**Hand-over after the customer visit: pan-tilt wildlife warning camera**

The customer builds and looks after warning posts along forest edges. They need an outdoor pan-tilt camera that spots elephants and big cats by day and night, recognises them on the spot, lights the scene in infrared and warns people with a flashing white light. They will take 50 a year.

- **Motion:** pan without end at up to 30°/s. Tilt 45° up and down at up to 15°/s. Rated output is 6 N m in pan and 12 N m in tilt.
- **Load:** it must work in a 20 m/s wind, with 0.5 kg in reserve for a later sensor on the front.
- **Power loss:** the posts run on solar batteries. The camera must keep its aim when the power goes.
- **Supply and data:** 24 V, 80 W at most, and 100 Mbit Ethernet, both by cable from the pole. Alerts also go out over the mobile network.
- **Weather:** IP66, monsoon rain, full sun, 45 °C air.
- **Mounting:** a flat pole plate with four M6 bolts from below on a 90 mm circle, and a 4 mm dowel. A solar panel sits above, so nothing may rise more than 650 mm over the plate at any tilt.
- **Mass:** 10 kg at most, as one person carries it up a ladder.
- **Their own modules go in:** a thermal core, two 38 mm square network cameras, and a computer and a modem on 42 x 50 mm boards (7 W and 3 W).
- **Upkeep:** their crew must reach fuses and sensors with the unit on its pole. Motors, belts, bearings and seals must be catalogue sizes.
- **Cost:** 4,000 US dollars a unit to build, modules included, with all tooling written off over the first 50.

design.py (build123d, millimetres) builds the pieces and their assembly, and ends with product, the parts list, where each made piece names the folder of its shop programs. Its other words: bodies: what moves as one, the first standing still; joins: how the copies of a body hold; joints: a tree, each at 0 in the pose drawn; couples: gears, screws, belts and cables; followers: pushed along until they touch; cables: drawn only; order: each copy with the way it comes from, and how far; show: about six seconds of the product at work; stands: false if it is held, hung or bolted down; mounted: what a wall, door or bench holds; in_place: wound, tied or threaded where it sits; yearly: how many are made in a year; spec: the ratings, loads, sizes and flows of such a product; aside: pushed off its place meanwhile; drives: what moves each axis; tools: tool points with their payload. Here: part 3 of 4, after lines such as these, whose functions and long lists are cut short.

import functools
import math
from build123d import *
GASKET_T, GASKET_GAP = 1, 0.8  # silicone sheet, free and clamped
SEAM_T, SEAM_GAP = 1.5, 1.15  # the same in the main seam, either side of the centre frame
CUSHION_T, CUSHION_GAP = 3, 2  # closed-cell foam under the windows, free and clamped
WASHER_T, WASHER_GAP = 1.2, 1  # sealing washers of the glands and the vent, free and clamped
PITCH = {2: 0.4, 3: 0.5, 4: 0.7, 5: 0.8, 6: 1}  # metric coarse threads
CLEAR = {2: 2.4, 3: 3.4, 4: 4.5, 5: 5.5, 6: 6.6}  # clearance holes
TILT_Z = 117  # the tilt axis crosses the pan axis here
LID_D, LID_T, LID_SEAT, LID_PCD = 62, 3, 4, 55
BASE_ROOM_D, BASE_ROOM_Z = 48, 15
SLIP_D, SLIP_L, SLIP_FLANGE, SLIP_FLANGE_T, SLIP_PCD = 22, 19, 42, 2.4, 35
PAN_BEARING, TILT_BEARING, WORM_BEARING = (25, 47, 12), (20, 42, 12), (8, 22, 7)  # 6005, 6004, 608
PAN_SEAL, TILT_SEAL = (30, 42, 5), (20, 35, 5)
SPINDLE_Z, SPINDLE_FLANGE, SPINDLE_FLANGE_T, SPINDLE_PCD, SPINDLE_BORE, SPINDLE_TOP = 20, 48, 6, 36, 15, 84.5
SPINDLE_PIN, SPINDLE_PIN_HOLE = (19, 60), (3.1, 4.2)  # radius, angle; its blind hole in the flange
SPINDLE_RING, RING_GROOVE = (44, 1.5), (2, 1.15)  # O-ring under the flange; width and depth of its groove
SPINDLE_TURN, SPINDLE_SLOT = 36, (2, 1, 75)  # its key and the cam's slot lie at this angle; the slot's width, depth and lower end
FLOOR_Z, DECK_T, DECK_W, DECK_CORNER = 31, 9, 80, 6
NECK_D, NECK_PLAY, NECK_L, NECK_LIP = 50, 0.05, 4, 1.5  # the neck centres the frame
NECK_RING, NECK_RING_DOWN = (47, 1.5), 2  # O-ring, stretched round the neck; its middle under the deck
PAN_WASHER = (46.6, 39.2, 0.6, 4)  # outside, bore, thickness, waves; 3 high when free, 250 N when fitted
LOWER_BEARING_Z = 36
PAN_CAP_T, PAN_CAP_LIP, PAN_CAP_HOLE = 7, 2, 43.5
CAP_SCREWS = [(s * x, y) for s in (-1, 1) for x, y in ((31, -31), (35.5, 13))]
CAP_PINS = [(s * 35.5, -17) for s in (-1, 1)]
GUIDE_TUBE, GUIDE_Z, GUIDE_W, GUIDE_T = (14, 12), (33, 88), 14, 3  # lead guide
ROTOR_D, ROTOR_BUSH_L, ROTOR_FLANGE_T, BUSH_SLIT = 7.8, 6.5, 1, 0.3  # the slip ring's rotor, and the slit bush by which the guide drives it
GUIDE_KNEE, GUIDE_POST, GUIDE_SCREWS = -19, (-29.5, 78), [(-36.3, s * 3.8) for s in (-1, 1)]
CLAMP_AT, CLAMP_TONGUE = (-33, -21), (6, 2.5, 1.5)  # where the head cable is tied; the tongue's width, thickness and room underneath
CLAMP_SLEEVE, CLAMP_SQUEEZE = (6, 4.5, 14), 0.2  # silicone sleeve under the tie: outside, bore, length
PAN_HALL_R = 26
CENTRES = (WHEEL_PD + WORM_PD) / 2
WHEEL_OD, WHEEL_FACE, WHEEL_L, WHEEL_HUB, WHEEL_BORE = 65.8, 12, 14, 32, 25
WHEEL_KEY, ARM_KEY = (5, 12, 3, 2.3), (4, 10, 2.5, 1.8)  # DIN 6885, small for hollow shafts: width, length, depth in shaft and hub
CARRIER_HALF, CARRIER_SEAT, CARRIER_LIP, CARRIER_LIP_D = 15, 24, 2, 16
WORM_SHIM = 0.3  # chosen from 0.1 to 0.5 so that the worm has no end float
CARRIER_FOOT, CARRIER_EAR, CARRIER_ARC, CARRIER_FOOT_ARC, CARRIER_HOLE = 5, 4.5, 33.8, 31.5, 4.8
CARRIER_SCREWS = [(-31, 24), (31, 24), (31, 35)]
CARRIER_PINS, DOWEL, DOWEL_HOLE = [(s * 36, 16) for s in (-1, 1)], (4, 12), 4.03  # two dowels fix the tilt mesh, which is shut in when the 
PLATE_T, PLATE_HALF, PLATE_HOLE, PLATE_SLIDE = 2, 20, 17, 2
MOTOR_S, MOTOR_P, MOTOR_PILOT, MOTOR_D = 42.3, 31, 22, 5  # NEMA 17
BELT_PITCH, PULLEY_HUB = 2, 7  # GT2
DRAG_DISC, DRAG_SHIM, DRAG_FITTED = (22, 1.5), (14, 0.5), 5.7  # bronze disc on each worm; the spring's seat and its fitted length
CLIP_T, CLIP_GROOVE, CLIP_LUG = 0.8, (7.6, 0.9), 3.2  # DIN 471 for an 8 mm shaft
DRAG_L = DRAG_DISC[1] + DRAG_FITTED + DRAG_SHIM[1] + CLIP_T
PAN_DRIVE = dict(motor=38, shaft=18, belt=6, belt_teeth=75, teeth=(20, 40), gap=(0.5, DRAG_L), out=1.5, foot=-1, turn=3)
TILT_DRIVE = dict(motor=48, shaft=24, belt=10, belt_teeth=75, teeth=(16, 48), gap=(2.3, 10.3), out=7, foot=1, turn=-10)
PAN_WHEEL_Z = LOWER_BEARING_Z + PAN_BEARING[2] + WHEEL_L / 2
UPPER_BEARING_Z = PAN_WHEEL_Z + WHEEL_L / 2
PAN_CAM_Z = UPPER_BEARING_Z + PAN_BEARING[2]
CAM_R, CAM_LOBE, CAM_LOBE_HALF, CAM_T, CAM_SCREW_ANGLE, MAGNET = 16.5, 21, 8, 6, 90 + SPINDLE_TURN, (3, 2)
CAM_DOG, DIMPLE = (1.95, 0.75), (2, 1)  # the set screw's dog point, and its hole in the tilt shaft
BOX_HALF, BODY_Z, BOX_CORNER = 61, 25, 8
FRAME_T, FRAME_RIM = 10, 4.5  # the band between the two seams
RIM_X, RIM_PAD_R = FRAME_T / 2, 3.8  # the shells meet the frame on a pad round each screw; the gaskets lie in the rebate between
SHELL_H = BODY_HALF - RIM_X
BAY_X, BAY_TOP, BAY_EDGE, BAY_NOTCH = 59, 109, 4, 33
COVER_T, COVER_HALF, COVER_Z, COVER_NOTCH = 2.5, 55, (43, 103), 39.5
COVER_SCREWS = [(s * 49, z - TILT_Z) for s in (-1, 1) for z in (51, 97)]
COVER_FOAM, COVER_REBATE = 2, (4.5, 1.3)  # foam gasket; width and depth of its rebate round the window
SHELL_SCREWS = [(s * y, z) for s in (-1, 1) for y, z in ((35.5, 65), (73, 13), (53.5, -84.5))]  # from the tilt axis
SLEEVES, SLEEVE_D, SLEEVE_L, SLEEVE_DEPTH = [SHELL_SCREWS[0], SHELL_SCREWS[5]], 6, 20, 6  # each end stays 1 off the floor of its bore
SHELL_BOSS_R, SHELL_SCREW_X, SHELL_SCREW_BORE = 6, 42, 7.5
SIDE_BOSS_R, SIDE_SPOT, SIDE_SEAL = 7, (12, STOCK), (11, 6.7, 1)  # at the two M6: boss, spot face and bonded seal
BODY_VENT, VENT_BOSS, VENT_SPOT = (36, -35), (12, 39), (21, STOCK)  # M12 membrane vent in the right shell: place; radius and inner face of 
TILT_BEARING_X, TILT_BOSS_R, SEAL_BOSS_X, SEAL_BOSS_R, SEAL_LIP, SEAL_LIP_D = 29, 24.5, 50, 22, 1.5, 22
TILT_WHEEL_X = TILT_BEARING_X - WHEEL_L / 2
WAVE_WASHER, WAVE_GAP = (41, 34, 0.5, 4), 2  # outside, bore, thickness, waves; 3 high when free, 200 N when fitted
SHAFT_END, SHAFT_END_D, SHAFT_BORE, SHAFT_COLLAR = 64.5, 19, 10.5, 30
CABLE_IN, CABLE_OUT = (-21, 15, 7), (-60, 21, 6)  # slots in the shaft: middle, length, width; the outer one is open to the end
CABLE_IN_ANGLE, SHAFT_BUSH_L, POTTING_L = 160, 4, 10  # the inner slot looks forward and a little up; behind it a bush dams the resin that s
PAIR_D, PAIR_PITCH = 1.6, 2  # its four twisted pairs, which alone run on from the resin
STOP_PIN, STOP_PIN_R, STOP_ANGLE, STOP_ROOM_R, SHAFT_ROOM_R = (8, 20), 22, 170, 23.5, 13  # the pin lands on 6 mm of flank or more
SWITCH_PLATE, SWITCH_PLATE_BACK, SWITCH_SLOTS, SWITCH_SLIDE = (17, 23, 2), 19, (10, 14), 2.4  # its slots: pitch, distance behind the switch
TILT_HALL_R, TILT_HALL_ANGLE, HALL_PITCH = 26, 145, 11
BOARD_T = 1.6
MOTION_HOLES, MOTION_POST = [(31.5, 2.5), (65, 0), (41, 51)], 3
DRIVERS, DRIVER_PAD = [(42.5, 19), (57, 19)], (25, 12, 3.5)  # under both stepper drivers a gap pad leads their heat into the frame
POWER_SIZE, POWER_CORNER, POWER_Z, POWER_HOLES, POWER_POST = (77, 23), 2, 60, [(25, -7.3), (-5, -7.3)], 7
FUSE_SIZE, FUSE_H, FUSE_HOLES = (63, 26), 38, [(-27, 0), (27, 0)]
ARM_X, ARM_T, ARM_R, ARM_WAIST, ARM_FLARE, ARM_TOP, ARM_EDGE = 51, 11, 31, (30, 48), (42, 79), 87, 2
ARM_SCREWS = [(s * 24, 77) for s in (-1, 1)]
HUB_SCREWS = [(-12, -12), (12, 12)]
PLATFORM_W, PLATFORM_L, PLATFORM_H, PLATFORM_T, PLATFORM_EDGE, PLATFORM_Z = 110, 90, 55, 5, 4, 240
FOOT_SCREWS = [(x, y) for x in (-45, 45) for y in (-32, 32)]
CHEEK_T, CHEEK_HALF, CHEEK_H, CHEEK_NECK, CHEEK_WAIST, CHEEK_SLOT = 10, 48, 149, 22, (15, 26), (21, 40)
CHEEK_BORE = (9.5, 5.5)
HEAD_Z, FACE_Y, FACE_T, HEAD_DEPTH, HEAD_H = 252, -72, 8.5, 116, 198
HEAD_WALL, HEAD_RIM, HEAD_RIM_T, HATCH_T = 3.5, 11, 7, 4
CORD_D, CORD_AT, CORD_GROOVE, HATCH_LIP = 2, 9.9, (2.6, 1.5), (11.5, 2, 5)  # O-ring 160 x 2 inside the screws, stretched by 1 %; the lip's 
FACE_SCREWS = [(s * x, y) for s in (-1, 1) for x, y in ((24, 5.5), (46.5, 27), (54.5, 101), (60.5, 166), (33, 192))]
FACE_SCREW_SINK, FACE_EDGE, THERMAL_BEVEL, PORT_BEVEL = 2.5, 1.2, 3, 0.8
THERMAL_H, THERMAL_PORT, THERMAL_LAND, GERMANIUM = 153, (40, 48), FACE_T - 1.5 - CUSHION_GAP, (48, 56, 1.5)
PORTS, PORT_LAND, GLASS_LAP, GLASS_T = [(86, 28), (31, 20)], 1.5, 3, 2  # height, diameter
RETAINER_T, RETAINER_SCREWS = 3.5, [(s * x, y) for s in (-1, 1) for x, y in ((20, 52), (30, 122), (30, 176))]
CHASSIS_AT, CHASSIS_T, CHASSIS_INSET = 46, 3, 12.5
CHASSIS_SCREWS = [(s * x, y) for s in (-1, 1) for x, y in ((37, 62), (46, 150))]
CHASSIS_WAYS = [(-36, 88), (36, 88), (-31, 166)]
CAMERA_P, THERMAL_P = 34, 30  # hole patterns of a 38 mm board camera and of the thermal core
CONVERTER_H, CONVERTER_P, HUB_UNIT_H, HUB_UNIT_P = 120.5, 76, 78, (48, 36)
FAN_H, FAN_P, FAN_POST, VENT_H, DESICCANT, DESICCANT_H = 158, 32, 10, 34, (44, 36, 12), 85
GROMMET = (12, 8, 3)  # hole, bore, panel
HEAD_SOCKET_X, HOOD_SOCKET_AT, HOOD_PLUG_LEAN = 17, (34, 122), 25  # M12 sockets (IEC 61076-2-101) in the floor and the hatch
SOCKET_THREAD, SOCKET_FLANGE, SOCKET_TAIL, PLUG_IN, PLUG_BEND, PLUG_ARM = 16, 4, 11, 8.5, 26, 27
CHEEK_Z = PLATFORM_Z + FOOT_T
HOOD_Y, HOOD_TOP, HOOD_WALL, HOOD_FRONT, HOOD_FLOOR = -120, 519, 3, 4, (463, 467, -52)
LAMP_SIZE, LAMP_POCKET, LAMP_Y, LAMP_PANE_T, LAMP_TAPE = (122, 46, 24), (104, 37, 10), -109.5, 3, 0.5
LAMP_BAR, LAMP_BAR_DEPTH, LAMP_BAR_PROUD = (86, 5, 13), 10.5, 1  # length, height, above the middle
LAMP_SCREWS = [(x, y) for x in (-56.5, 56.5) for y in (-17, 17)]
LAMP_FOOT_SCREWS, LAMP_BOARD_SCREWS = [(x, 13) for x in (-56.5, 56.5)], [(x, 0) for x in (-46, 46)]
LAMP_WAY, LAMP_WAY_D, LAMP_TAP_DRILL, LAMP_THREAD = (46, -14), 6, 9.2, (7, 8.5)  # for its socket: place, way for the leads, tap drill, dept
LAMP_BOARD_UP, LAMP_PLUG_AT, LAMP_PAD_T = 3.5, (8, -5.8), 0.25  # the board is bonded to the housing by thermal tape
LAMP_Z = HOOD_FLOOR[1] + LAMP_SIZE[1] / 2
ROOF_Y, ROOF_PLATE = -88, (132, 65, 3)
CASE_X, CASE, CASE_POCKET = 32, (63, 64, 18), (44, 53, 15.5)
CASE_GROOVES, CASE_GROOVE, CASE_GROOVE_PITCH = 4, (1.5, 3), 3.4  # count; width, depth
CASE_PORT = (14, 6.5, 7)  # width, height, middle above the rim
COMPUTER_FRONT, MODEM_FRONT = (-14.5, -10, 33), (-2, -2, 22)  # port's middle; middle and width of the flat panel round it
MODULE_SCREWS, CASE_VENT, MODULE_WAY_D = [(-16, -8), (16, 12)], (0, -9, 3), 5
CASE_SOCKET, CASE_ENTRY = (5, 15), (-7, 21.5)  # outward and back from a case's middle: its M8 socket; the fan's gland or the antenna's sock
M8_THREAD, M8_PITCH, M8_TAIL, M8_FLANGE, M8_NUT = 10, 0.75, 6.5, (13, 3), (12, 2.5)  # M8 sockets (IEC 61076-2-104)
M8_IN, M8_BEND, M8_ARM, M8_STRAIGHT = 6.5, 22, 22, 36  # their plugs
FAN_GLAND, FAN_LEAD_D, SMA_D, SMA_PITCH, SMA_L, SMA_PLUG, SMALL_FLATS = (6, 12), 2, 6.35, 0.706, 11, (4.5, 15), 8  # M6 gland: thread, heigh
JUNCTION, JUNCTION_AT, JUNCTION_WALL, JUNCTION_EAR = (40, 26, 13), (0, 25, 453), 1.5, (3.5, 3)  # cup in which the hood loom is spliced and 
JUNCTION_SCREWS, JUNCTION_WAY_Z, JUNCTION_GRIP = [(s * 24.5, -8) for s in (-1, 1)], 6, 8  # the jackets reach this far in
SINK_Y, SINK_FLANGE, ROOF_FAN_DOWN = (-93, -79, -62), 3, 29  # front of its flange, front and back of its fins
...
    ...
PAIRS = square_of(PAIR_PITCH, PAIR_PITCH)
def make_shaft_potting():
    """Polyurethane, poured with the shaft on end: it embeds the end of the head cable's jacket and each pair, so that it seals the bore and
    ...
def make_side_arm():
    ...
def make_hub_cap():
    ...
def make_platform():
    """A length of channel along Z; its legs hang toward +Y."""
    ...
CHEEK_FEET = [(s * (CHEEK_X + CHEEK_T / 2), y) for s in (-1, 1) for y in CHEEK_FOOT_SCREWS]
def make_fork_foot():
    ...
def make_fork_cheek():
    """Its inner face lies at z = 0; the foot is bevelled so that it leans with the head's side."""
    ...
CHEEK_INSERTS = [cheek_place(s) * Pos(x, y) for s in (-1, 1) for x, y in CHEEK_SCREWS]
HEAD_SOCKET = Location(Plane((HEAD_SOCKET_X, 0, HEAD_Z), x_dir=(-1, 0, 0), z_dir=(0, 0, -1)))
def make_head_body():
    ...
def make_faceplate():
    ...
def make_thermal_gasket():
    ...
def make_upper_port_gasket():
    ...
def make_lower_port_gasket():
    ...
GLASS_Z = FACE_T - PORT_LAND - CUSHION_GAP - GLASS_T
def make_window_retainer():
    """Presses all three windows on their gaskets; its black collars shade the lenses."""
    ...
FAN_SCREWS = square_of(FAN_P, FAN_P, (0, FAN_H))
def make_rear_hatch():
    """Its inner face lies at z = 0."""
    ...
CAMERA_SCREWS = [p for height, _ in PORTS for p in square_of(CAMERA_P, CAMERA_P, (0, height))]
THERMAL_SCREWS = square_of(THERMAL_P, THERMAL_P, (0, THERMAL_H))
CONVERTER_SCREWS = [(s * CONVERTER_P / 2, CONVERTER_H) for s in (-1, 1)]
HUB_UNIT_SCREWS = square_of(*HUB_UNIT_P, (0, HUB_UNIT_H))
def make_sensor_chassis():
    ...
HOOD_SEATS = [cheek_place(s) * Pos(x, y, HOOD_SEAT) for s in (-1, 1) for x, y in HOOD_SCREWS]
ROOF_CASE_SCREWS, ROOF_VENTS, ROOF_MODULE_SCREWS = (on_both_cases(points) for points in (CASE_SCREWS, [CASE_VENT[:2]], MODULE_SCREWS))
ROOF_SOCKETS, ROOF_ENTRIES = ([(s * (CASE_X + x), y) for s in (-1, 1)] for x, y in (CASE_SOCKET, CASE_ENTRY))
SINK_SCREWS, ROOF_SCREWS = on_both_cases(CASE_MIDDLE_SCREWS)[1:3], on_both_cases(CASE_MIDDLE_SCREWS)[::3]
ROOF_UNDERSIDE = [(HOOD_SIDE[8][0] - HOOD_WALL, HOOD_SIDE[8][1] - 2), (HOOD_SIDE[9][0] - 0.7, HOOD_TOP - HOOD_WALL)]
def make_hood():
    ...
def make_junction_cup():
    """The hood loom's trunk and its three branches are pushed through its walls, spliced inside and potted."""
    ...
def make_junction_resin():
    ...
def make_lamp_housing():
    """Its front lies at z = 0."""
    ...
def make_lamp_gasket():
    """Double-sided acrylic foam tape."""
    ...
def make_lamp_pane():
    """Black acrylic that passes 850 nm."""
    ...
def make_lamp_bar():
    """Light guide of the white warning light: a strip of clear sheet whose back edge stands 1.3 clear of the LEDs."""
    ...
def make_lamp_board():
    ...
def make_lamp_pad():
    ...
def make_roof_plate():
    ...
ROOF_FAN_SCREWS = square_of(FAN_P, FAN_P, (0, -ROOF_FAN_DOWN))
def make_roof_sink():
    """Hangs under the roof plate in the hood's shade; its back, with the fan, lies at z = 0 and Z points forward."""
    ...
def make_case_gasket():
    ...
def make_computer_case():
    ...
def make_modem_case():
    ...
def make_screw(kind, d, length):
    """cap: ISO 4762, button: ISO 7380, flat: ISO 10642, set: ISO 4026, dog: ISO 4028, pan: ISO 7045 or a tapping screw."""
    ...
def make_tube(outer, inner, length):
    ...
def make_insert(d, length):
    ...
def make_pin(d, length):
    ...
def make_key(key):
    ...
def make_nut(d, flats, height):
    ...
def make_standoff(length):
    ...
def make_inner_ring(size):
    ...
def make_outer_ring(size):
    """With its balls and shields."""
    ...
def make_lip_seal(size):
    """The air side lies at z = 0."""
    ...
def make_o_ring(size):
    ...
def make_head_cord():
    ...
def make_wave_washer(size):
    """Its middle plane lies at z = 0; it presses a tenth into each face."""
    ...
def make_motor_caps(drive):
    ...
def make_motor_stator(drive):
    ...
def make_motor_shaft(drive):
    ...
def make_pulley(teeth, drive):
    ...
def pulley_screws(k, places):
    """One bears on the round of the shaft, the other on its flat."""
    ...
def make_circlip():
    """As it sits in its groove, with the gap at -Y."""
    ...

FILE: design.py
def make_belt(drive):
    """The large pulley turns about the origin, the small one on +X."""
    c, (r1, r2) = belt_centres(drive), pitch_radii(drive)
    a = math.asin((r1 - r2) / c)
    run, wrap = c * math.cos(a), r2 * (math.pi - 2 * a)

    def along(s, h):
        if s < run:
            return (r1 + h) * math.sin(a) + s * math.cos(a), (r1 + h) * math.cos(a) - s * math.sin(a)
        if s < run + wrap:
            t = math.pi / 2 - a - (s - run) / r2
            return c + (r2 + h) * math.cos(t), (r2 + h) * math.sin(t)
        if s < 2 * run + wrap:
            x, y = along(2 * run + wrap - s, h)
            return x, -y
        t = a - math.pi / 2 - (s - 2 * run - wrap) / r1
        return (r1 + h) * math.cos(t), (r1 + h) * math.sin(t)

    back, tooth = 0.38, [(-0.6, -0.254), (-0.3, -0.9), (0.3, -0.9), (0.6, -0.254)]
    with BuildPart() as belt:
        with BuildSketch():
            with BuildLine():
                ends = [along(s, back) for s in (0, run, run + wrap, 2 * run + wrap)]
                Line(*ends[:2])
                ThreePointArc(ends[1], (c + r2 + back, 0), ends[2])
                Line(*ends[2:])
                ThreePointArc(ends[3], (-r1 - back, 0), ends[0])
            make_face()
            Polygon(*reversed([along((k + 0.5) * BELT_PITCH + u, h) for k in range(drive["belt_teeth"]) for u, h in tooth]), align=None, mode=Mode.SUBTRACT)
        extrude(amount=drive["belt"] / 2, both=True)
    return belt.part


def make_slip_ring():
    with BuildPart() as ring:
        Cylinder(SLIP_D / 2, SLIP_L, align=UP)
        Cylinder(SLIP_FLANGE / 2, SLIP_FLANGE_T, align=UP)
        with spots(SLIP_SCREWS, SLIP_FLANGE_T):
            bore(CLEAR[3], SLIP_FLANGE_T)
        with Locations(level(SLIP_L)):
            bore(7.9, 12)
    return ring.part


def make_rotor_bush():
    """Slit, so that it goes round the rotor behind its plugs; its flange stops at the lead guide's end, z = 0."""
    (outside, inside), way = GUIDE_TUBE, ROTOR_D + 0.04
    with BuildPart() as bush:
        add(turned([(way, -ROTOR_FLANGE_T), (outside, -ROTOR_FLANGE_T), (outside, 0), (inside + 0.2, 0), (inside + 0.2, ROTOR_BUSH_L - 1), (inside - 1, ROTOR_BUSH_L), (way, ROTOR_BUSH_L)]))
        Box(outside, BUSH_SLIT, 3 * ROTOR_BUSH_L, align=(Align.MIN, Align.CENTER, Align.CENTER), mode=Mode.SUBTRACT)
    return bush.part


def make_shaft_bush():
    with BuildPart() as bush:
        Cylinder(SHAFT_BORE / 2 + 0.1, SHAFT_BUSH_L, align=DOWN)
        with spots(PAIRS, 0):
            bore(PAIR_D, SHAFT_BUSH_L)
    return bush.part


def make_gland(d, flats, height, cable, tail=8):
    """Its hexagon seats at z = 0; the thread points to -z."""
    with BuildPart() as gland:
        add(turned([(cable, -tail), (d, -tail), (d, 0.6 * height), (flats - 1, 0.6 * height), (flats - 1, 0.8 * height), (0.7 * flats, height), (cable, height)]))
        with Locations((0, 0, 0), (0, 0, 0.35 * height)):
            add(make_nut(d, flats, 0.25 * height))
    return gland.part


def make_grommet():
    """Its flange lies on z = 0; the cone below is pushed through the panel."""
    hole, way, panel = GROMMET
    return turned([(way + 1, 2), (hole + 3, 2), (hole + 4, 1), (hole + 4, 0), (hole, 0), (hole, -panel), (hole + 1.4, -panel), (hole - 1, -panel - 2.5), (way + 1, -panel - 2.5), (way, -panel - 2), (way, 1.5)])


def make_socket():
    """Its flange seats at z = 0; the tail points to -z."""
    with BuildPart() as socket:
        add(turned([(0, -SOCKET_TAIL), (SOCKET_THREAD, -SOCKET_TAIL), (SOCKET_THREAD, 0), (20, 0), (20, SOCKET_FLANGE), (12, SOCKET_FLANGE), (12, SOCKET_FLANGE - PLUG_IN), (0, SOCKET_FLANGE - PLUG_IN)]))
        with Locations((0, -10, 2), (0, 10, 2)):  # spanner flats
            Box(20, 2, SOCKET_FLANGE - 2, align=UP, mode=Mode.SUBTRACT)
    return socket.part


def make_angled_plug():
    """Its nose lies at z = 0, and its cable leaves toward +X."""
    with BuildPart() as plug:
        add(turned([(0, 0), (12, 0), (12, PLUG_IN + 0.5), (15, PLUG_IN + 0.5), (15, 18), (13, 18), (14, PLUG_BEND + 6), (11, PLUG_BEND + 7), (0, PLUG_BEND + 7)]))
        with Locations(facing((0, 0, PLUG_BEND), (1, 0, 0))):
            add(turned([(0, 0), (12, 0), (12, 14), (9, PLUG_ARM), (0, PLUG_ARM)]))
    return plug.part


def make_small_socket():
    """Its flange seats at z = 0; the tail points to -z."""
    across, h = M8_FLANGE
    with BuildPart() as socket:
        add(turned([(0, -M8_TAIL), (M8_THREAD, -M8_TAIL), (M8_THREAD, 0), (across, 0), (across, h), (8, h), (8, h - M8_IN), (0, h - M8_IN)]))
        with Locations((0, -across / 2, 1), (0, across / 2, 1)):  # spanner flats
            Box(across, 2, h - 1, align=UP, mode=Mode.SUBTRACT)
    return socket.part


def make_small_plug(angled):
    """Its nose lies at z = 0; the cable of an angled one leaves toward +X."""
    collar = [(0, 0), (8, 0), (8, M8_IN + 0.5), (10, M8_IN + 0.5), (10, 15), (9, 15)]
    body = [(9.5, M8_BEND + 4), (7.5, M8_BEND + 5), (0, M8_BEND + 5)] if angled else [(9, M8_STRAIGHT - 10), (7, M8_STRAIGHT), (0, M8_STRAIGHT)]
    with BuildPart() as plug:
        add(turned([*collar, *body]))
        if angled:
            with Locations(facing((0, 0, M8_BEND), (1, 0, 0))):
                add(turned([(0, 0), (8.5, 0), (8.5, M8_ARM - 10), (7, M8_ARM), (0, M8_ARM)]))
    return plug.part


def make_antenna_socket():
    """Its flange seats at z = 0, inside the case; the thread points to -z."""
    with BuildPart() as socket:
        add(turned([(0, -SMA_L), (SMA_D, -SMA_L), (SMA_D, 1.5), (3, 1.5), (3, 4), (0, 4)]))
        add(make_nut(SMA_D, SMALL_FLATS, 1.5))
    return socket.part


def make_antenna_plug():
    """Its mouth lies at z = 0."""
    reach, length = SMA_PLUG
    with BuildPart() as plug:
        add(make_nut(SMA_D, SMALL_FLATS, reach + 2))
        add(turned([(0, reach), (SMA_D, reach), (SMA_D, reach + 4), (3.5, reach + 4), (3.5, length), (0, length)]))
    return plug.part


def make_cable_tie():
    """Round the lead guide's tongue, whose underside lies at y = 0, and the head cable's sleeve on it."""
    (width, t, _), strap = CLAMP_TONGUE, 1
    with BuildPart() as tie:
        with BuildSketch() as loop:
            with Locations((0, t + CLAMP_SLEEVE[0] / 2 - CLAMP_SQUEEZE)):
                Circle(width / 2 + strap)
            with Locations((0, -strap)):
                Rectangle(width + 2 * strap, strap + t + CLAMP_SLEEVE[0] / 2 - CLAMP_SQUEEZE, align=(Align.CENTER, Align.MIN))
            offset(amount=-strap, mode=Mode.SUBTRACT)
        extrude(amount=1.25, both=True)
        with Locations((-width / 2 - strap / 2, 0)):
            Box(3.6, 5, 4.7, align=(Align.MAX, Align.MIN, Align.CENTER))
    return tie.part


def make_vent():
    with BuildPart() as vent:
        add(turned([(6, -8), (12, -8), (12, 0), (15, 0), (15, 5), (13, 6), (0, 6), (0, 3), (6, 3)]))
        add(make_nut(12, 17, 3))
    return vent.part


def make_hall_switch():
    """Its sensing face looks to +Y."""
    with BuildPart() as switch:
        with BuildSketch():
            RectangleRounded(16, 7, 1.5)
        extrude(amount=4)
        with spots([(s * HALL_PITCH / 2, 0) for s in (-1, 1)], 4):
            bore(CLEAR[2], 4)
    return switch.part


SWITCH_T, SWITCH_TAG, LEVER_HINGE, LEVER_LIFT, LEVER_SWING = 6.4, (0.8, -9.3), (-8.6, 7.6), 12.5, 12  # it trips with its roller 14.5 above the holes, give or take 0.8


def make_limit_switch():
    with BuildPart() as case:
        with Locations((0, 2.2, 0)):
            Box(19.8, 10.2, SWITCH_T)
        with Locations(LEVER_HINGE):
            Cylinder(0.65, 3.8, mode=Mode.SUBTRACT)
        with Locations(*[(x, -6.1, 0) for x in (-8, SWITCH_TAG[0], 8)]):
            Box(0.5, 6.4, 3.2)
        with Locations(*SWITCH_HOLES):
            Hole(CLEAR[2] / 2)
    return case.part


def make_limit_lever():
    with BuildPart() as lever:
        with BuildSketch():
            with Locations(Pos(*LEVER_HINGE) * Rot(0, 0, LEVER_LIFT)):
                Circle(0.6)
                Rectangle(17, 0.3, align=(Align.MIN, Align.CENTER))
                with Locations((16, 0)):
                    Rectangle(2, 3, align=(Align.CENTER, Align.MIN))
                with Locations((16, 3.4)):
                    Circle(2.4)
        extrude(amount=1.8, both=True)
    return lever.part


def make_thermal_core():
    """Its back lies at z = 0."""
    with BuildPart() as core:
        with BuildSketch():
            RectangleRounded(40, 40, 4)
        extrude(amount=22)
        add(turned([(0, 22), (30, 22), (30, 27), (37, 30), (37, 41), (32, 41), (31, 39), (0, 39)]))
        with spots(square_of(THERMAL_P, THERMAL_P), 0, down=True):
            bore(3, 6)
    return core.part


def make_camera():
    """Two 38 mm boards on tapped corner posts, which end at z = 0, and a lens in its holder."""
    with BuildPart() as camera:
        with Locations((0, 0, 10), (0, 0, 17)):
            Box(38, 38, BOARD_T, align=UP)
        with Locations((0, 11, 10)):
            Box(20, 5, 4, align=DOWN)
        with Locations(*square_of(CAMERA_P, CAMERA_P)):
            Cylinder(1.9, 18, align=UP)
        with spots(square_of(CAMERA_P, CAMERA_P), 0, down=True):
            bore(2, 7)
        with Locations((0, 0, 17 + BOARD_T)):
            Box(17, 17, 6, align=UP)
        add(turned([(0, 20), (14, 20), (14, 34), (12, 34), (12, 38), (17, 40), (17, 48), (13, 48), (12, 47), (0, 47)]))
    return camera.part


def make_converter():
    with BuildPart() as unit:
        with BuildSketch():
            RectangleRounded(CONVERTER_P + 10, 28, 3)
        extrude(amount=3)
        Box(64, 28, 24, align=UP)
        with Locations((0, 0, 24)):
            with GridLocations(6, 0, 10, 1):
                Box(3, 28, 5, align=DOWN, mode=Mode.SUBTRACT)
        with spots([(x, 0) for x, _ in CONVERTER_SCREWS], 3):
            bore(CLEAR[3], 3)
    return unit.part


def make_network_switch():
    with BuildPart() as unit:
        with Locations(*square_of(*HUB_UNIT_P)):
            Cylinder(2.7, 7, align=UP)
        with Locations((0, 0, 6)):
            Box(HUB_UNIT_P[0] + 6, HUB_UNIT_P[1] + 6, BOARD_T, align=UP)
            Box(12, 12, 5, align=UP)
            with Locations((-19, 0), (19, 0)):
                Box(6, 24, 7, align=UP)
            with Locations((0, -16), (0, 16)):
                Box(24, 6, 7, align=UP)
        with spots(square_of(*HUB_UNIT_P), 0, down=True):
            bore(3, 6)
    return unit.part


def make_fan():
    with BuildPart() as fan:
        with BuildSketch():
            RectangleRounded(40, 40, 3)
            Circle(19, mode=Mode.SUBTRACT)
            with Locations(*square_of(FAN_P, FAN_P)):
                Circle(CLEAR[3] / 2, mode=Mode.SUBTRACT)
        extrude(amount=10)
        Cylinder(10, 10, align=UP)
        Box(39, 3, 1.5, align=UP)
        with PolarLocations(13.5, 7):
            with Locations(Location((0, 0, 5.5), (40, 0, 0))):
                Box(8.6, 8, 0.8)
    return fan.part


def make_roof_module(port_x, s):
    """A 42 x 50 board on two tapped posts, with a USB socket and a heat block under the case's top."""
    with BuildPart() as unit:
        with BuildSketch(Plane.XY.offset(3)):
            RectangleRounded(42, 50, 4)
        extrude(amount=1.2)
        with Locations(*MODULE_SCREWS):
            Cylinder(3, 5, align=UP)
        with Locations((port_x, -19, 4)):
            Box(12, 12, 6, align=UP)
        with Locations((0, HEAT_BLOCK[2], 4)):
            Box(*HEAT_BLOCK[:2], CASE_POCKET[2] - PAD_GAP - 4, align=UP)
        with spots(MODULE_SCREWS, 0, down=True):
            bore(3, 4.5)
        with spots([(s * x, y) for x, y in (CASE_SOCKET, CASE_ENTRY)], 5):
            bore(MODULE_WAY_D, 5)
    return unit.part


def make_port_plug():
    """Its flange seats at z = 0."""
    w, h, _ = CASE_PORT
    with BuildPart() as plug:
        with BuildSketch():
            RectangleRounded(w + 0.7, h + 0.7, 1.95)
        extrude(amount=-3)
        with BuildSketch():
            RectangleRounded(w + 3, h + 1.7, 2)
        extrude(amount=1.5)
        with Locations((w / 2, 0)):  # pull tab
            Box(1.5, 5, 5, align=UP)
    return plug.part


def make_network_plug():
    with BuildPart() as plug:
        Box(30, 16, 14, align=(Align.MIN, Align.CENTER, Align.MIN))
        chamfer(plug.edges().filter_by(Axis.X), 1.5)
        with Locations((30, 0, 7)):
            Box(24, 11.8, 8, mode=Mode.SUBTRACT)
    return plug.part


def make_network_boot():
    with BuildPart() as boot:
        with BuildSketch(Plane.YZ):
            with Locations((0, 7)):
                RectangleRounded(14, 14, 3)
        extrude(amount=-14, taper=10)
    return boot.part


# ================================================================ where things stand
PAN_MESH = Pos(0, 0, PAN_WHEEL_Z)
TILT_MESH = side(-1, -TILT_WHEEL_X)
MESHES = [(PAN_MESH, PAN_DRIVE), (TILT_MESH, TILT_DRIVE)]
RIGHT, LEFT, MIDDLE = side(1, RIM_X), side(-1, RIM_X), side(1, 0)
SQUEEZE, CUSHION = Pos(0, 0, (GASKET_GAP - GASKET_T) / 2), Pos(0, 0, (CUSHION_GAP - CUSHION_T) / 2)
UNDER_GLAND, ON_WASHER = Pos(0, 0, (WASHER_GAP - WASHER_T) / 2), Pos(0, 0, WASHER_GAP)
SEAM, FLIP = Pos(0, 0, (SEAM_GAP - SEAM_T) / 2), Rot(0, 180, 0)

def on_worm(x, out=0, up=0, across=(0, 1, 0)):
    """In a drive's frame, looking along the worm toward the belt."""
    return Location(Plane((-x, CENTRES + out, up), x_dir=across, z_dir=(-1, 0, 0)))


WORMS = [PAN_MESH * on_worm(0), TILT_MESH * on_worm(0, across=(0, -1, 0))]
MOTORS = [PAN_MESH * on_worm(CARRIER_SEAT, *motor_at(PAN_DRIVE)), TILT_MESH * on_worm(CARRIER_SEAT, *motor_at(TILT_DRIVE))]
PLATES = [mesh * Location(Plane.YZ) * Pos(CENTRES, 0, -CARRIER_SEAT - PLATE_T) for mesh, _ in MESHES]
BELTS = [mesh * on_worm(CARRIER_SEAT + PLATE_T + drive["gap"][0] + PULLEY_HUB + 1.5 + drive["belt"] / 2, across=(0, *motor_at(drive))) for mesh, drive in MESHES]
ROTORS = [motor * Rot(0, 0, drive["turn"]) for motor, (_, drive) in zip(MOTORS, MESHES)]
SMALL_PULLEYS = [rotor * level(PLATE_T + drive["gap"][0]) for rotor, (_, drive) in zip(ROTORS, MESHES)]
LARGE_PULLEYS = [worm * level(CARRIER_SEAT + PLATE_T + drive["gap"][1]) for worm, (_, drive) in zip(WORMS, MESHES)]
MOTOR_PULLEY_SCREWS, WORM_PULLEY_SCREWS = pulley_screws(0, SMALL_PULLEYS), pulley_screws(1, LARGE_PULLEYS)
DRAGS = [worm * level(CARRIER_SEAT + PLATE_T) for worm in WORMS]
SPINDLE = Rot(0, 0, SPINDLE_TURN)
WORM_BEARINGS = [worm * Pos(0, 0, z) for worm in WORMS for z in (-CARRIER_SEAT, CARRIER_SEAT - WORM_BEARING[2])]
PAN_BEARINGS = [Pos(0, 0, z) for z in (LOWER_BEARING_Z, UPPER_BEARING_Z)]
TILT_BEARINGS = [side(s, TILT_BEARING_X) for s in (1, -1)]
CAMS = [Pos(0, 0, PAN_CAM_Z) * Rot(0, 0, -90), *[MIDDLE * cam for cam in TILT_CAMS]]
CAM_SCREWS = [cam * CAM_THREAD * level(WHEEL_BORE / 2 - CAM_R + 5 - CAM_DOG[1]) for cam in CAMS]
SWITCH_X = FRAME_T / 2 + SWITCH_PLATE[2]
SWITCH_PLATES = [MIDDLE * Pos(0, 0, s * (SWITCH_X - SWITCH_PLATE[2] / 2)) * SWITCH * level(-SWITCH_PLATE[2] / 2) for s in (1, -1)]
SWITCHES = [MIDDLE * Pos(0, 0, s * (SWITCH_X + SWITCH_T / 2)) * SWITCH for s in (1, -1)]
HALLS = [Pos(0, -PAN_HALL_R, PAN_CAM_Z + PAN_CAP_LIP), MIDDLE * Pos(0, 0, FRAME_T / 2) * TILT_HALL]
MOTION = side(-1, FRAME_T / 2 + MOTION_POST)
POWER = side(-1, DECK_W / 2 + POWER_POST) * Pos(0, POWER_Z - TILT_Z)
SIDE_SEATS = [RIGHT * Pos(x, y, SHELL_H - SIDE_SPOT[1]) for x, y in SIDE_BOSSES]
CABLE_MOUTH = MIDDLE * Rot(0, 0, CABLE_IN_ANGLE) * level(CABLE_IN[0])
SHAFT_BUSH = CABLE_MOUTH * level(-CABLE_IN[1] / 2)
POTTING = SHAFT_BUSH * level(-SHAFT_BUSH_L)
CLAMP = Pos(CLAMP_AT[0], 0) * front(CLAMP_AT[1], CAP_Z + CLAMP_TONGUE[2])
CLAMPED = CLAMP * Pos(0, CLAMP_TONGUE[1] + CLAMP_SLEEVE[0] / 2 - CLAMP_SQUEEZE)
BODY_VENT_AT = RIGHT * Pos(*BODY_VENT, SHELL_H - VENT_SPOT[1])
ARMS = [side(s, ARM_X) for s in (1, -1)]
FACE, HATCH = HEAD, HEAD * Pos(0, 0, -HEAD_DEPTH)
VENT = HATCH * Pos(0, VENT_H, -HATCH_T) * FLIP
CHASSIS = HEAD * Pos(0, 0, -CHASSIS_AT)
CHASSIS_BACK = CHASSIS * Pos(0, 0, -CHASSIS_T)
FUSES = CHASSIS_BACK * Pos(0, FUSE_H, -POWER_POST) * FLIP
SOCKETS = [HEAD_SOCKET, HATCH * Pos(*HOOD_SOCKET_AT, -HATCH_T) * FLIP * Rot(0, 0, 90 + HOOD_PLUG_LEAN)]
PLUGS = [socket * level(WASHER_GAP + SOCKET_FLANGE - PLUG_IN) for socket in SOCKETS]
LAMP = front(LAMP_Y, LAMP_Z)
LAMP_BOARD_AT = LAMP * Pos(0, LAMP_BOARD_UP, LAMP_PAD_T - LAMP_POCKET[2])
ROOF = Pos(0, ROOF_Y, HOOD_TOP)
CASES = [ROOF * Pos(s * CASE_X, 0, ROOF_PLATE[2]) for s in (-1, 1)]
SMALL_SOCKETS = [*[ROOF * Pos(x, y) * FLIP * Rot(0, 0, 90) for x, y in ROOF_SOCKETS], LAMP * Pos(*LAMP_WAY, -LAMP_SIZE[2]) * FLIP]  # computer, modem, lamp
SMALL_PLUGS = [socket * level(WASHER_GAP + M8_FLANGE[1] - M8_IN) for socket in SMALL_SOCKETS]
FAN_ENTRY, ANTENNA_ENTRY = ROOF * Pos(*ROOF_ENTRIES[0]) * FLIP, ROOF * Pos(*ROOF_ENTRIES[1], ROOF_PLATE[2])
ANTENNA_PLUG = ANTENNA_ENTRY * level(WASHER_GAP - SMA_L + SMA_PLUG[0], down=True)
ROOF_SINK = front(SINK_Y[2], HOOD_TOP)
SLOPE = Plane((0, *ROOF_UNDERSIDE[1]), x_dir=(1, 0, 0), z_dir=Vector(0, *ROOF_UNDERSIDE[0]).sub((0, *ROOF_UNDERSIDE[1])).cross(Vector(1, 0, 0)))  # looks down
ANTENNA_AT = Location(SLOPE) * Pos(0, -ANTENNA_ALONG)
NETWORK_END = Pos(150, -12, 0) * Rot(0, 0, -8)


def copies(piece, frame, points, z=0, down=False):
    return [frame * Pos(x, y) * level(z, down) * piece for x, y in points]


def each(piece, places):
    return [place * piece for place in places]


def key_place(key, d, z, turn):
    return Rot(0, 0, turn) * Location(Plane((d / 2 - key[2], 0, z), x_dir=(0, 0, 1), z_dir=(1, 0, 0)))


if __name__ == "__main__":
    O, screw = Location(), make_screw
    assembly = Compound(children=[
        O * make_base(),  # Base-1
        Pos(0, 0, LID_SEAT - GASKET_GAP) * SQUEEZE * make_base_gasket(),  # Base gasket-1
        Pos(0, 0, LID_SEAT - GASKET_GAP - LID_T) * make_base_lid(),  # Base lid-1
        *copies(screw("flat", 3, 8), O, LID_SCREWS, LID_SEAT - GASKET_GAP - LID_T, down=True),  # Lid screw
        facing(*GLANDS[0][1:]) * ON_WASHER * make_gland(16, 19, 20, 8),  # Supply gland-1
        facing(*GLANDS[1][1:]) * ON_WASHER * make_gland(12, 15, 18, 5),  # Network gland-1
        facing(*GLANDS[0][1:]) * UNDER_GLAND * make_tube(20, 16, WASHER_T),  # Supply seal-1
        *each(make_tube(16, 12, WASHER_T), [place * UNDER_GLAND for place in (facing(*GLANDS[1][1:]), VENT, BODY_VENT_AT)]),  # Gland seal
        NETWORK_END * make_network_plug(),  # Network socket-1
        NETWORK_END * make_network_boot(),  # Network boot-1
        Pos(0, 0, BASE_ROOM_Z - SLIP_FLANGE_T) * make_slip_ring(),  # Slip ring-1
        Pos(0, 0, BASE_ROOM_Z - SLIP_FLANGE_T + SLIP_L - 11.9) * make_tube(ROTOR_D, 5, 20),  # Slip ring rotor-1
        Pos(0, 0, GUIDE_Z[0]) * make_rotor_bush(),  # Rotor bush-1
        *copies(screw("pan", 3, 6), O, SLIP_SCREWS, BASE_ROOM_Z - SLIP_FLANGE_T, down=True),  # Slip ring screw
        SPINDLE * level(SPINDLE_Z) * make_pan_spindle(),  # Pan spindle-1
        Pos(*polar(*SPINDLE_PIN), BASE_ROOM_Z + 0.5) * make_pin(3, 8),  # Spindle pin-1
        Pos(0, 0, SPINDLE_Z - RING_GROOVE[1] / 2) * make_o_ring(SPINDLE_RING),  # Spindle seal-1
        *copies(screw("flat", 5, 10), O, SPINDLE_SCREWS, BASE_ROOM_Z, down=True),  # Spindle screw
        Pos(0, 0, PAN_CAM_Z + CAM_T) * Rot(0, 0, 30) * make_nut(PAN_BEARING[0], 30, 3.5),  # Spindle nut-1
        Pos(0, 0, FLOOR_Z) * make_pan_housing(),  # Pan housing-1
        Pos(0, 0, FLOOR_Z - NECK_RING_DOWN) * make_o_ring((NECK_D - RING_GROOVE[1] - NECK_RING[1], NECK_RING[1])),  # Neck seal-1
        Pos(0, 0, FLOOR_Z - NECK_L + NECK_LIP) * make_lip_seal(PAN_SEAL),  # Pan seal-1
        Pos(0, 0, LOWER_BEARING_Z - WAVE_GAP / 2) * make_wave_washer(PAN_WASHER),  # Pan wave washer-1
        *each(make_inner_ring(PAN_BEARING), PAN_BEARINGS),  # Pan bearing inner
        *each(make_outer_ring(PAN_BEARING), PAN_BEARINGS),  # Pan bearing outer
        Pos(0, 0, UPPER_BEARING_Z) * make_pan_cap(),  # Pan cap-1
        *copies(make_pin(*DOWEL), O, CAP_PINS, UPPER_BEARING_Z - DOWEL[1] / 2),  # Cap pin
        *copies(screw("button", 4, 14), O, CAP_SCREWS, CAP_Z),  # Cap screw
        Pos(0, 0, CAP_Z) * make_lead_guide(),  # Lead guide-1
        *copies(screw("button", 3, 8), O, GUIDE_SCREWS, CAP_Z + GUIDE_T),  # Guide screw
        CLAMPED * level(-CLAMP_SLEEVE[2] / 2) * make_tube(*CLAMP_SLEEVE),  # Cable sleeve-1
        CLAMP * make_cable_tie(),  # Cable tie-1
        *copies(screw("flat", 4, 14), O, FRAME_SCREWS, BODY_Z, down=True),  # Frame screw
        *each(make_worm_wheel(), [PAN_MESH * SPINDLE, TILT_MESH * Rot(0, 0, -90)]),  # Worm wheel
        *each(make_key(WHEEL_KEY), [key_place(WHEEL_KEY, WHEEL_BORE, PAN_WHEEL_Z, SPINDLE_TURN), MIDDLE * key_place(WHEEL_KEY, WHEEL_BORE, TILT_WHEEL_X - 0.3, -90)]),  # Wheel key
        *each(make_worm(), WORMS),  # Worm
        *each(make_inner_ring(WORM_BEARING), WORM_BEARINGS),  # Worm bearing inner
        *each(make_outer_ring(WORM_BEARING), WORM_BEARINGS),  # Worm bearing outer
        *each(make_tube(WORM_BEARING[1] - 0.1, CARRIER_LIP_D, WORM_SHIM), [worm * level(-CARRIER_SEAT - WORM_SHIM) for worm in WORMS]),  # Worm shim
        PAN_MESH * make_worm_carrier(),  # Worm carrier-1
        *copies(screw("cap", 4, 12), PAN_MESH, CARRIER_SCREWS, CARRIER_FOOT - CARRIER_HALF),  # Carrier screw
        TILT_MESH * make_tilt_carrier(),  # Tilt carrier-1
        *copies(screw("cap", 4, 14), TILT_MESH, CARRIER_SCREWS, CARRIER_HALF - CARRIER_FOOT, down=True),  # Tilt carrier screw
        *copies(make_pin(*DOWEL), MIDDLE, TILT_PINS, FRAME_T / 2 - DOWEL[1] / 2),  # Carrier pin
        *each(make_drag_disc(), DRAGS),  # Drag disc
        DRAGS[0] * level(DRAG_DISC[1]) * make_pan_drag_spring(),  # Pan drag spring-1
        DRAGS[1] * level(DRAG_DISC[1]) * make_tilt_drag_spring(),  # Tilt drag spring-1
        *each(make_tube(DRAG_SHIM[0], WORM_BEARING[0] + 0.06, DRAG_SHIM[1]), [drag * level(DRAG_DISC[1] + DRAG_FITTED) for drag in DRAGS]),  # Drag shim
        *each(make_circlip(), [drag * level(DRAG_L - CLIP_T) * Rot(0, 0, 180) for drag in DRAGS]),  # Drag clip
        PLATES[0] * make_pan_motor_plate(),  # Pan motor plate-1
        PLATES[1] * make_tilt_motor_plate(),  # Tilt motor plate-1
        *[s for plate, (_, drive) in zip(PLATES, MESHES) for s in copies(screw("button", 3, 8), plate, plate_screws(drive), down=True)],  # Plate screw
        *[s for motor in MOTORS for s in copies(screw("button", 3, 6), motor, square_of(MOTOR_P, MOTOR_P), PLATE_T)],  # Motor screw
        MOTORS[0] * make_motor_caps(PAN_DRIVE),  # Pan motor caps-1
        MOTORS[0] * make_motor_stator(PAN_DRIVE),  # Pan motor stator-1
        ROTORS[0] * make_motor_shaft(PAN_DRIVE),  # Pan motor rotor-1
        MOTORS[1] * make_motor_caps(TILT_DRIVE),  # Tilt motor caps-1
        MOTORS[1] * make_motor_stator(TILT_DRIVE),  # Tilt motor stator-1
        ROTORS[1] * make_motor_shaft(TILT_DRIVE),  # Tilt motor rotor-1
        SMALL_PULLEYS[0] * make_pulley(PAN_DRIVE["teeth"][0], PAN_DRIVE),  # Pan motor pulley-1
        LARGE_PULLEYS[0] * make_pulley(PAN_DRIVE["teeth"][1], PAN_DRIVE),  # Pan worm pulley-1
        SMALL_PULLEYS[1] * make_pulley(TILT_DRIVE["teeth"][0], TILT_DRIVE),  # Tilt motor pulley-1
        LARGE_PULLEYS[1] * make_pulley(TILT_DRIVE["teeth"][1], TILT_DRIVE),  # Tilt worm pulley-1
        *each(screw("set", 3, 4), MOTOR_PULLEY_SCREWS),  # Motor pulley screw
        *each(screw("set", 4, 4), WORM_PULLEY_SCREWS),  # Worm pulley screw
        BELTS[0] * make_belt(PAN_DRIVE),  # Pan belt-1
        BELTS[1] * make_belt(TILT_DRIVE),  # Tilt belt-1
        *each(make_index_cam(), CAMS),  # Index cam
        *each(make_tube(MAGNET[0], 0, MAGNET[1]), [cam * CAM_MAGNET * level(-MAGNET[1]) for cam in CAMS[:2]]),  # Home magnet
        *each(screw("dog", 3, 5), CAM_SCREWS),  # Cam screw
        *each(make_hall_switch(), HALLS),  # Home switch
        *[s for hall in HALLS for s in copies(screw("cap", 2, 8), hall, [(-HALL_PITCH / 2, 0), (HALL_PITCH / 2, 0)], 4)],  # Home switch screw
        *each(make_limit_switch(), SWITCHES),  # Limit switch
        *each(make_limit_lever(), SWITCHES),  # Limit lever
        *[c for s in (1, -1) for c in copies(screw("cap", 2, 8), MIDDLE, SWITCH_SCREWS, s * (SWITCH_X + SWITCH_T), down=s < 0)],  # Limit switch screw
        *each(make_switch_plate(), SWITCH_PLATES),  # Switch plate
        *[c for s in (1, -1) for c in copies(screw("button", 3, 6), MIDDLE, SWITCH_PLATE_SCREWS, s * SWITCH_X, down=s < 0)],  # Switch plate screw
        MIDDLE * make_centre_frame(),  # Centre frame-1
        *copies(make_tube(SLEEVE_D, CLEAR[4], SLEEVE_L), MIDDLE, SLEEVES, -SLEEVE_L / 2),  # Dowel sleeve
        *each(make_shell_gasket(), [side(s, FRAME_T / 2) * SEAM for s in (1, -1)]),  # Shell gasket
        RIGHT * make_right_shell(),  # Right shell-1
        LEFT * make_left_shell(),  # Left shell-1
        *copies(screw("cap", 4, 60), MIDDLE, SHELL_SCREWS, SHELL_SCREW_X),  # Shell screw
        *each(make_tube(*SIDE_SEAL), SIDE_SEATS),  # Side seal
        *each(screw("button", 6, 16), [place * level(SIDE_SEAL[2]) for place in SIDE_SEATS]),  # Side screw
        side(-1, BAY_X - (COVER_FOAM + COVER_REBATE[1]) / 2) * make_cover_gasket(),  # Cover gasket-1
        side(-1, BAY_X) * make_side_cover(),  # Side cover-1
        *copies(screw("button", 3, 8), side(-1, BAY_X), COVER_SCREWS, COVER_T),  # Cover screw
        *copies(make_tube(6, 3.2, MOTION_POST), MOTION, MOTION_HOLES, -MOTION_POST),  # Board spacer
        MOTION * Pos((DRIVERS[0][0] + DRIVERS[1][0]) / 2, DRIVERS[0][1], -(MOTION_POST + DRIVER_PAD[2]) / 2) * flat_piece(Rectangle(*DRIVER_PAD[:2]), DRIVER_PAD[2]),  # Driver pad-1
        MOTION * make_motion_board(),  # Motion board-1
        *copies(screw("pan", 3, 10), MOTION, MOTION_HOLES, BOARD_T),  # Motion board screw
        *[s for board, holes in ((POWER, POWER_HOLES), (FUSES, FUSE_HOLES)) for s in copies(make_standoff(POWER_POST), board, holes, -POWER_POST)],  # Short standoff
        POWER * make_power_board(),  # Power board-1
        *copies(screw("pan", 3, 6), POWER, POWER_HOLES, BOARD_T),  # Power board screw
        *each(make_inner_ring(TILT_BEARING), TILT_BEARINGS),  # Tilt bearing inner
        *each(make_outer_ring(TILT_BEARING), TILT_BEARINGS),  # Tilt bearing outer
        *each(make_lip_seal(TILT_SEAL), [side(s, SEAL_BOSS_X - SEAL_LIP) * FLIP for s in (1, -1)]),  # Tilt seal
        side(-1, TILT_BEARING_X + TILT_BEARING[2] + WAVE_GAP / 2) * make_wave_washer(WAVE_WASHER),  # Wave washer-1
        MIDDLE * make_tilt_shaft(),  # Tilt shaft-1
        CABLE_MOUTH * make_cable_horn(),  # Cable horn-1
        SHAFT_BUSH * make_shaft_bush(),  # Shaft bush-1
        POTTING * make_shaft_potting(),  # Shaft potting-1
        MIDDLE * STOP_HOLE * level(STOP_PIN_R - WHEEL_BORE / 2, down=True) * make_pin(*STOP_PIN),  # Stop pin-1
        *each(make_key(ARM_KEY), [MIDDLE * key_place(ARM_KEY, SHAFT_END_D, s * ARM_KEY_X, -90) for s in (1, -1)]),  # Arm key
        *each(make_side_arm(), ARMS),  # Side arm
        *each(screw("set", 5, 16), [arm * facing((-SHAFT_END_D / 2 - 16, 0, ARM_T / 2), (-1, 0, 0)) for arm in ARMS]),  # Arm set screw
        *each(make_hub_cap(), [arm * level(ARM_T) for arm in ARMS]),  # Hub cap
        *[s for arm in ARMS for s in copies(screw("flat", 3, 16), arm, HUB_SCREWS, down=True)],  # Hub screw
        Pos(0, 0, PLATFORM_Z) * Rot(-90, 0, 0) * make_platform(),  # Platform-1
        *[s for arm in ARMS for s in copies(screw("button", 4, 12), arm, ARM_SCREWS, ARM_T)],  # Arm screw
        Pos(0, 0, PLATFORM_Z) * make_fork_foot(),  # Fork foot-1
        *copies(make_tube(10, 5.3, 1), O, FOOT_SCREWS, CHEEK_Z),  # Foot washer
        *copies(screw("cap", 5, 12), O, FOOT_SCREWS, CHEEK_Z + 1),  # Foot screw
        *each(make_fork_cheek(), [cheek_place(s) for s in (-1, 1)]),  # Fork cheek
        *copies(screw("flat", 4, 16), O, CHEEK_FEET, PLATFORM_Z, down=True),  # Cheek screw
        HEAD * make_head_body(),  # Head body-1
        *each(make_insert(5, 7), CHEEK_INSERTS),  # Side insert
        *each(screw("cap", 5, 12), [place * level(CHEEK_T - CHEEK_BORE[1]) for place in CHEEK_INSERTS]),  # Head screw
        *copies(make_insert(3, 4), HEAD, FACE_SCREWS),  # Front insert
        *copies(make_insert(3, 4), HEAD, FACE_SCREWS, -HEAD_DEPTH, down=True),  # Rear insert
        *copies(make_insert(4, 6), CHASSIS, CHASSIS_SCREWS, down=True),  # Chassis insert
        *each(make_tube(20, SOCKET_THREAD, WASHER_T), [place * UNDER_GLAND for place in SOCKETS]),  # Socket seal
        SOCKETS[0] * ON_WASHER * make_socket(),  # Head socket-1
        SOCKETS[1] * ON_WASHER * make_socket(),  # Hood socket-1
        *each(make_nut(SOCKET_THREAD, 19, 3), [place * level(-wall - 3) for place, wall in zip(SOCKETS, (HEAD_WALL, HATCH_T))]),  # Socket nut
        PLUGS[0] * make_angled_plug(),  # Head plug-1
        PLUGS[1] * make_angled_plug(),  # Hood plug-1
        HATCH * Pos(0, VENT_H) * make_nut(12, 15, 2.8),  # Gland nut-1
        *copies(make_grommet(), CHASSIS, CHASSIS_WAYS),  # Grommet
        *each(make_head_cord(), [FACE * level(CORD_GROOVE[1] / 2), HATCH * level(-CORD_GROOVE[1] / 2)]),  # Head seal
        FACE * make_faceplate(),  # Faceplate-1
        *copies(screw("cap", 3, 10), FACE, FACE_SCREWS, FACE_T - FACE_SCREW_SINK),  # Faceplate screw
        FACE * Pos(0, THERMAL_H, GERMANIUM[2]) * CUSHION * make_thermal_gasket(),  # Thermal gasket-1
        FACE * Pos(0, THERMAL_H) * flat_piece(Rectangle(*GERMANIUM[:2]), GERMANIUM[2]),  # Germanium window-1
        FACE * Pos(0, PORTS[0][0], GLASS_Z + GLASS_T) * CUSHION * make_upper_port_gasket(),  # Upper port gasket-1
        FACE * Pos(0, PORTS[1][0], GLASS_Z + GLASS_T) * CUSHION * make_lower_port_gasket(),  # Lower port gasket-1
        FACE * Pos(0, PORTS[0][0], GLASS_Z) * make_tube(PORTS[0][1] + 2 * GLASS_LAP, 0, GLASS_T),  # Upper glass-1
        FACE * Pos(0, PORTS[1][0], GLASS_Z) * make_tube(PORTS[1][1] + 2 * GLASS_LAP, 0, GLASS_T),  # Lower glass-1
        FACE * make_window_retainer(),  # Window retainer-1
        *copies(screw("pan", 2.9, 9.5), FACE, RETAINER_SCREWS, -RETAINER_T, down=True),  # Retainer screw
        CHASSIS_BACK * make_sensor_chassis(),  # Sensor chassis-1
        *copies(screw("button", 4, 8), CHASSIS_BACK, CHASSIS_SCREWS, down=True),  # Chassis screw
        CHASSIS * Pos(0, THERMAL_H) * make_thermal_core(),  # Thermal core-1
        *copies(screw("button", 3, 8), CHASSIS_BACK, THERMAL_SCREWS, down=True),  # Thermal core screw
        *copies(make_camera(), CHASSIS, [(0, height) for height, _ in PORTS]),  # Camera
        *copies(screw("cap", 2, 8), CHASSIS_BACK, CAMERA_SCREWS, down=True),  # Camera screw
        CHASSIS_BACK * Pos(0, CONVERTER_H) * FLIP * make_converter(),  # Converter-1
        *copies(screw("button", 3, 6), CHASSIS_BACK, CONVERTER_SCREWS, -3, down=True),  # Converter screw
        CHASSIS_BACK * Pos(0, HUB_UNIT_H) * FLIP * make_network_switch(),  # Network switch-1
        *copies(screw("button", 3, 8), CHASSIS, HUB_UNIT_SCREWS),  # Network switch screw
        FUSES * make_fuse_board(),  # Fuse board-1
        *copies(screw("pan", 3, 6), FUSES, FUSE_HOLES, BOARD_T),  # Fuse board screw
        HATCH * make_rear_hatch(),  # Rear hatch-1
        *copies(screw("button", 3, 8), HATCH, FACE_SCREWS, -HATCH_T, down=True),  # Hatch screw
        HATCH * Pos(0, FAN_H, FAN_POST) * make_fan(),  # Fan-1
        *copies(screw("pan", 2.9, 16), HATCH, FAN_SCREWS, FAN_POST + 10),  # Fan screw
        HATCH * Pos(0, DESICCANT_H) * flat_piece(RectangleRounded(*DESICCANT[:2], 3), DESICCANT[2] + 0.3),  # Desiccant-1
        *each(make_vent(), [place * ON_WASHER for place in (VENT, BODY_VENT_AT)]),  # Vent
        HOOD * make_hood(),  # Hood-1
        *each(screw("cap", 3, 12), HOOD_SEATS),  # Hood screw
        LAMP * make_lamp_housing(),  # Lamp housing-1

        *copies(screw("button", 4, 12), Pos(0, LAMP_Y), LAMP_FOOT_SCREWS, HOOD_FLOOR[0], down=True),  # Lamp foot screw
        LAMP_BOARD_AT * level(-LAMP_PAD_T) * make_lamp_pad(),  # Lamp pad-1
        LAMP_BOARD_AT * make_lamp_board(),  # Lamp board-1
        *copies(screw("pan", 3, 6), LAMP_BOARD_AT, LAMP_BOARD_SCREWS, BOARD_T),  # Lamp board screw
        LAMP * make_lamp_gasket(),  # Lamp gasket-1
        LAMP * level(LAMP_TAPE) * make_lamp_pane(),  # Lamp pane-1
        LAMP * Pos(0, LAMP_BAR[2] + LAMP_BAR[1] / 2, LAMP_TAPE + LAMP_PANE_T + LAMP_BAR_PROUD - LAMP_BAR_DEPTH / 2) * Rot(90, 0, 0) * make_lamp_bar(),  # Lamp bar-1
        *copies(screw("button", 3, 10), LAMP, LAMP_SCREWS, LAMP_TAPE + LAMP_PANE_T),  # Lamp screw
        ROOF * make_roof_plate(),  # Roof plate-1
        CASES[0] * make_roof_module(COMPUTER_FRONT[0], -1),  # Computer-1
        CASES[1] * make_roof_module(MODEM_FRONT[0], 1),  # Modem-1
        *copies(screw("flat", 3, 6), ROOF, ROOF_MODULE_SCREWS, down=True),  # Module screw
        *each(flat_piece(Rectangle(*HEAT_BLOCK[:2]), PAD_T), [case * Pos(0, HEAT_BLOCK[2], CASE_POCKET[2] - (PAD_GAP + PAD_T) / 2) for case in CASES]),  # Thermal pad
        *each(make_case_gasket(), [case * SQUEEZE for case in CASES]),  # Case gasket
        CASES[0] * make_computer_case(),  # Computer case-1
        CASES[1] * make_modem_case(),  # Modem case-1
        *each(make_port_plug(), [case * Pos(x, 0) * front(CASE_GROOVE[1] - CASE[1] / 2, CASE_PORT[2]) for case, (x, _, _) in zip(CASES, (COMPUTER_FRONT, MODEM_FRONT))]),  # Port plug
        *copies(screw("flat", 3, 10), ROOF, ROOF_CASE_SCREWS, down=True),  # Case screw
        *copies(make_tube(10, 0, 0.3), ROOF, ROOF_VENTS, ROOF_PLATE[2]),  # Case vent
        ROOF_SINK * make_roof_sink(),  # Roof sink-1
        *copies(screw("button", 3, 12), ROOF, SINK_SCREWS, -SINK_FLANGE, down=True),  # Sink screw
        ROOF_SINK * Pos(0, -ROOF_FAN_DOWN, -10) * make_fan(),  # Roof fan-1
        *copies(screw("button", 3, 16), ROOF_SINK, ROOF_FAN_SCREWS, -10, down=True),  # Roof fan screw
        *copies(screw("button", 3, 12), ROOF, ROOF_SCREWS, -HOOD_WALL, down=True),  # Roof screw
        ANTENNA_AT * flat_piece(RectangleRounded(*ANTENNA[:2], 2), ANTENNA[2]),  # Antenna-1
        ANTENNA_ENTRY * UNDER_GLAND * make_tube(SMALL_FLATS + 1, SMA_D, WASHER_T),  # Antenna seal-1
        ANTENNA_ENTRY * ON_WASHER * make_antenna_socket(),  # Antenna socket-1
        ANTENNA_ENTRY * level(-ROOF_PLATE[2] - 2) * make_nut(SMA_D, SMALL_FLATS, 2),  # Antenna nut-1
        ANTENNA_PLUG * make_antenna_plug(),  # Antenna plug-1
        FAN_ENTRY * UNDER_GLAND * make_tube(SMALL_FLATS + 1, FAN_GLAND[0], WASHER_T),  # Fan gland seal-1
        FAN_ENTRY * ON_WASHER * make_gland(FAN_GLAND[0], SMALL_FLATS, FAN_GLAND[1], FAN_LEAD_D, M8_TAIL),  # Fan gland-1
        FAN_ENTRY * level(-ROOF_PLATE[2] - M8_NUT[1]) * make_nut(FAN_GLAND[0], SMALL_FLATS, M8_NUT[1]),  # Fan gland nut-1
        *each(make_tube(M8_FLANGE[0], M8_THREAD, WASHER_T), [place * UNDER_GLAND for place in SMALL_SOCKETS]),  # Small socket seal
        SMALL_SOCKETS[0] * ON_WASHER * make_small_socket(),  # Computer socket-1
        SMALL_SOCKETS[1] * ON_WASHER * make_small_socket(),  # Modem socket-1
        SMALL_SOCKETS[2] * ON_WASHER * make_small_socket(),  # Lamp socket-1
        *each(make_nut(M8_THREAD, *M8_NUT), [place * level(-ROOF_PLATE[2] - M8_NUT[1]) for place in SMALL_SOCKETS[:2]]),  # Small socket nut
        SMALL_PLUGS[0] * make_small_plug(True),  # Computer plug-1
        SMALL_PLUGS[1] * make_small_plug(True),  # Modem plug-1
        SMALL_PLUGS[2] * make_small_plug(False),  # Lamp plug-1
        Pos(JUNCTION_AT) * make_junction_cup(),  # Junction cup-1
        Pos(JUNCTION_AT) * make_junction_resin(),  # Junction resin-1
        *copies(screw("pan", 2.9, 9.5), Pos(JUNCTION_AT), JUNCTION_SCREWS, JUNCTION[2] - JUNCTION_EAR[1], down=True),  # Junction screw
    ])


# ================================================================ the product
def named(name, first=1, last=None):
    return [f"{name}-{k}" for k in range(first, (last or first) + 1)]


def all_of(counts):
    return [copy for name, count in counts.items() for copy in named(name, 1, count)]


def made(name, material, finish, **words):
    return {name: {"folder": name.lower().replace(" ", "_"), "material": material, "finish": finish, **words}}


def standard(finish, sizes):
    return {name: {"bought": size, "finish": finish} for name, size in sizes.items()}


def unit(name, bought, material, finish, grams, **words):
    return {name: {"bought": bought, "material": material, "finish": finish, "grams": grams, **words}}


def thread(male, d, start, end, pitch=None):
    return {"male": male, "d": d, "pitch": pitch or PITCH[d], "from": list(start), "to": list(end)}


def tapped_holes(d, points, start, end):
    return [thread(False, d, (x, y, start), (x, y, end)) for x, y in points]
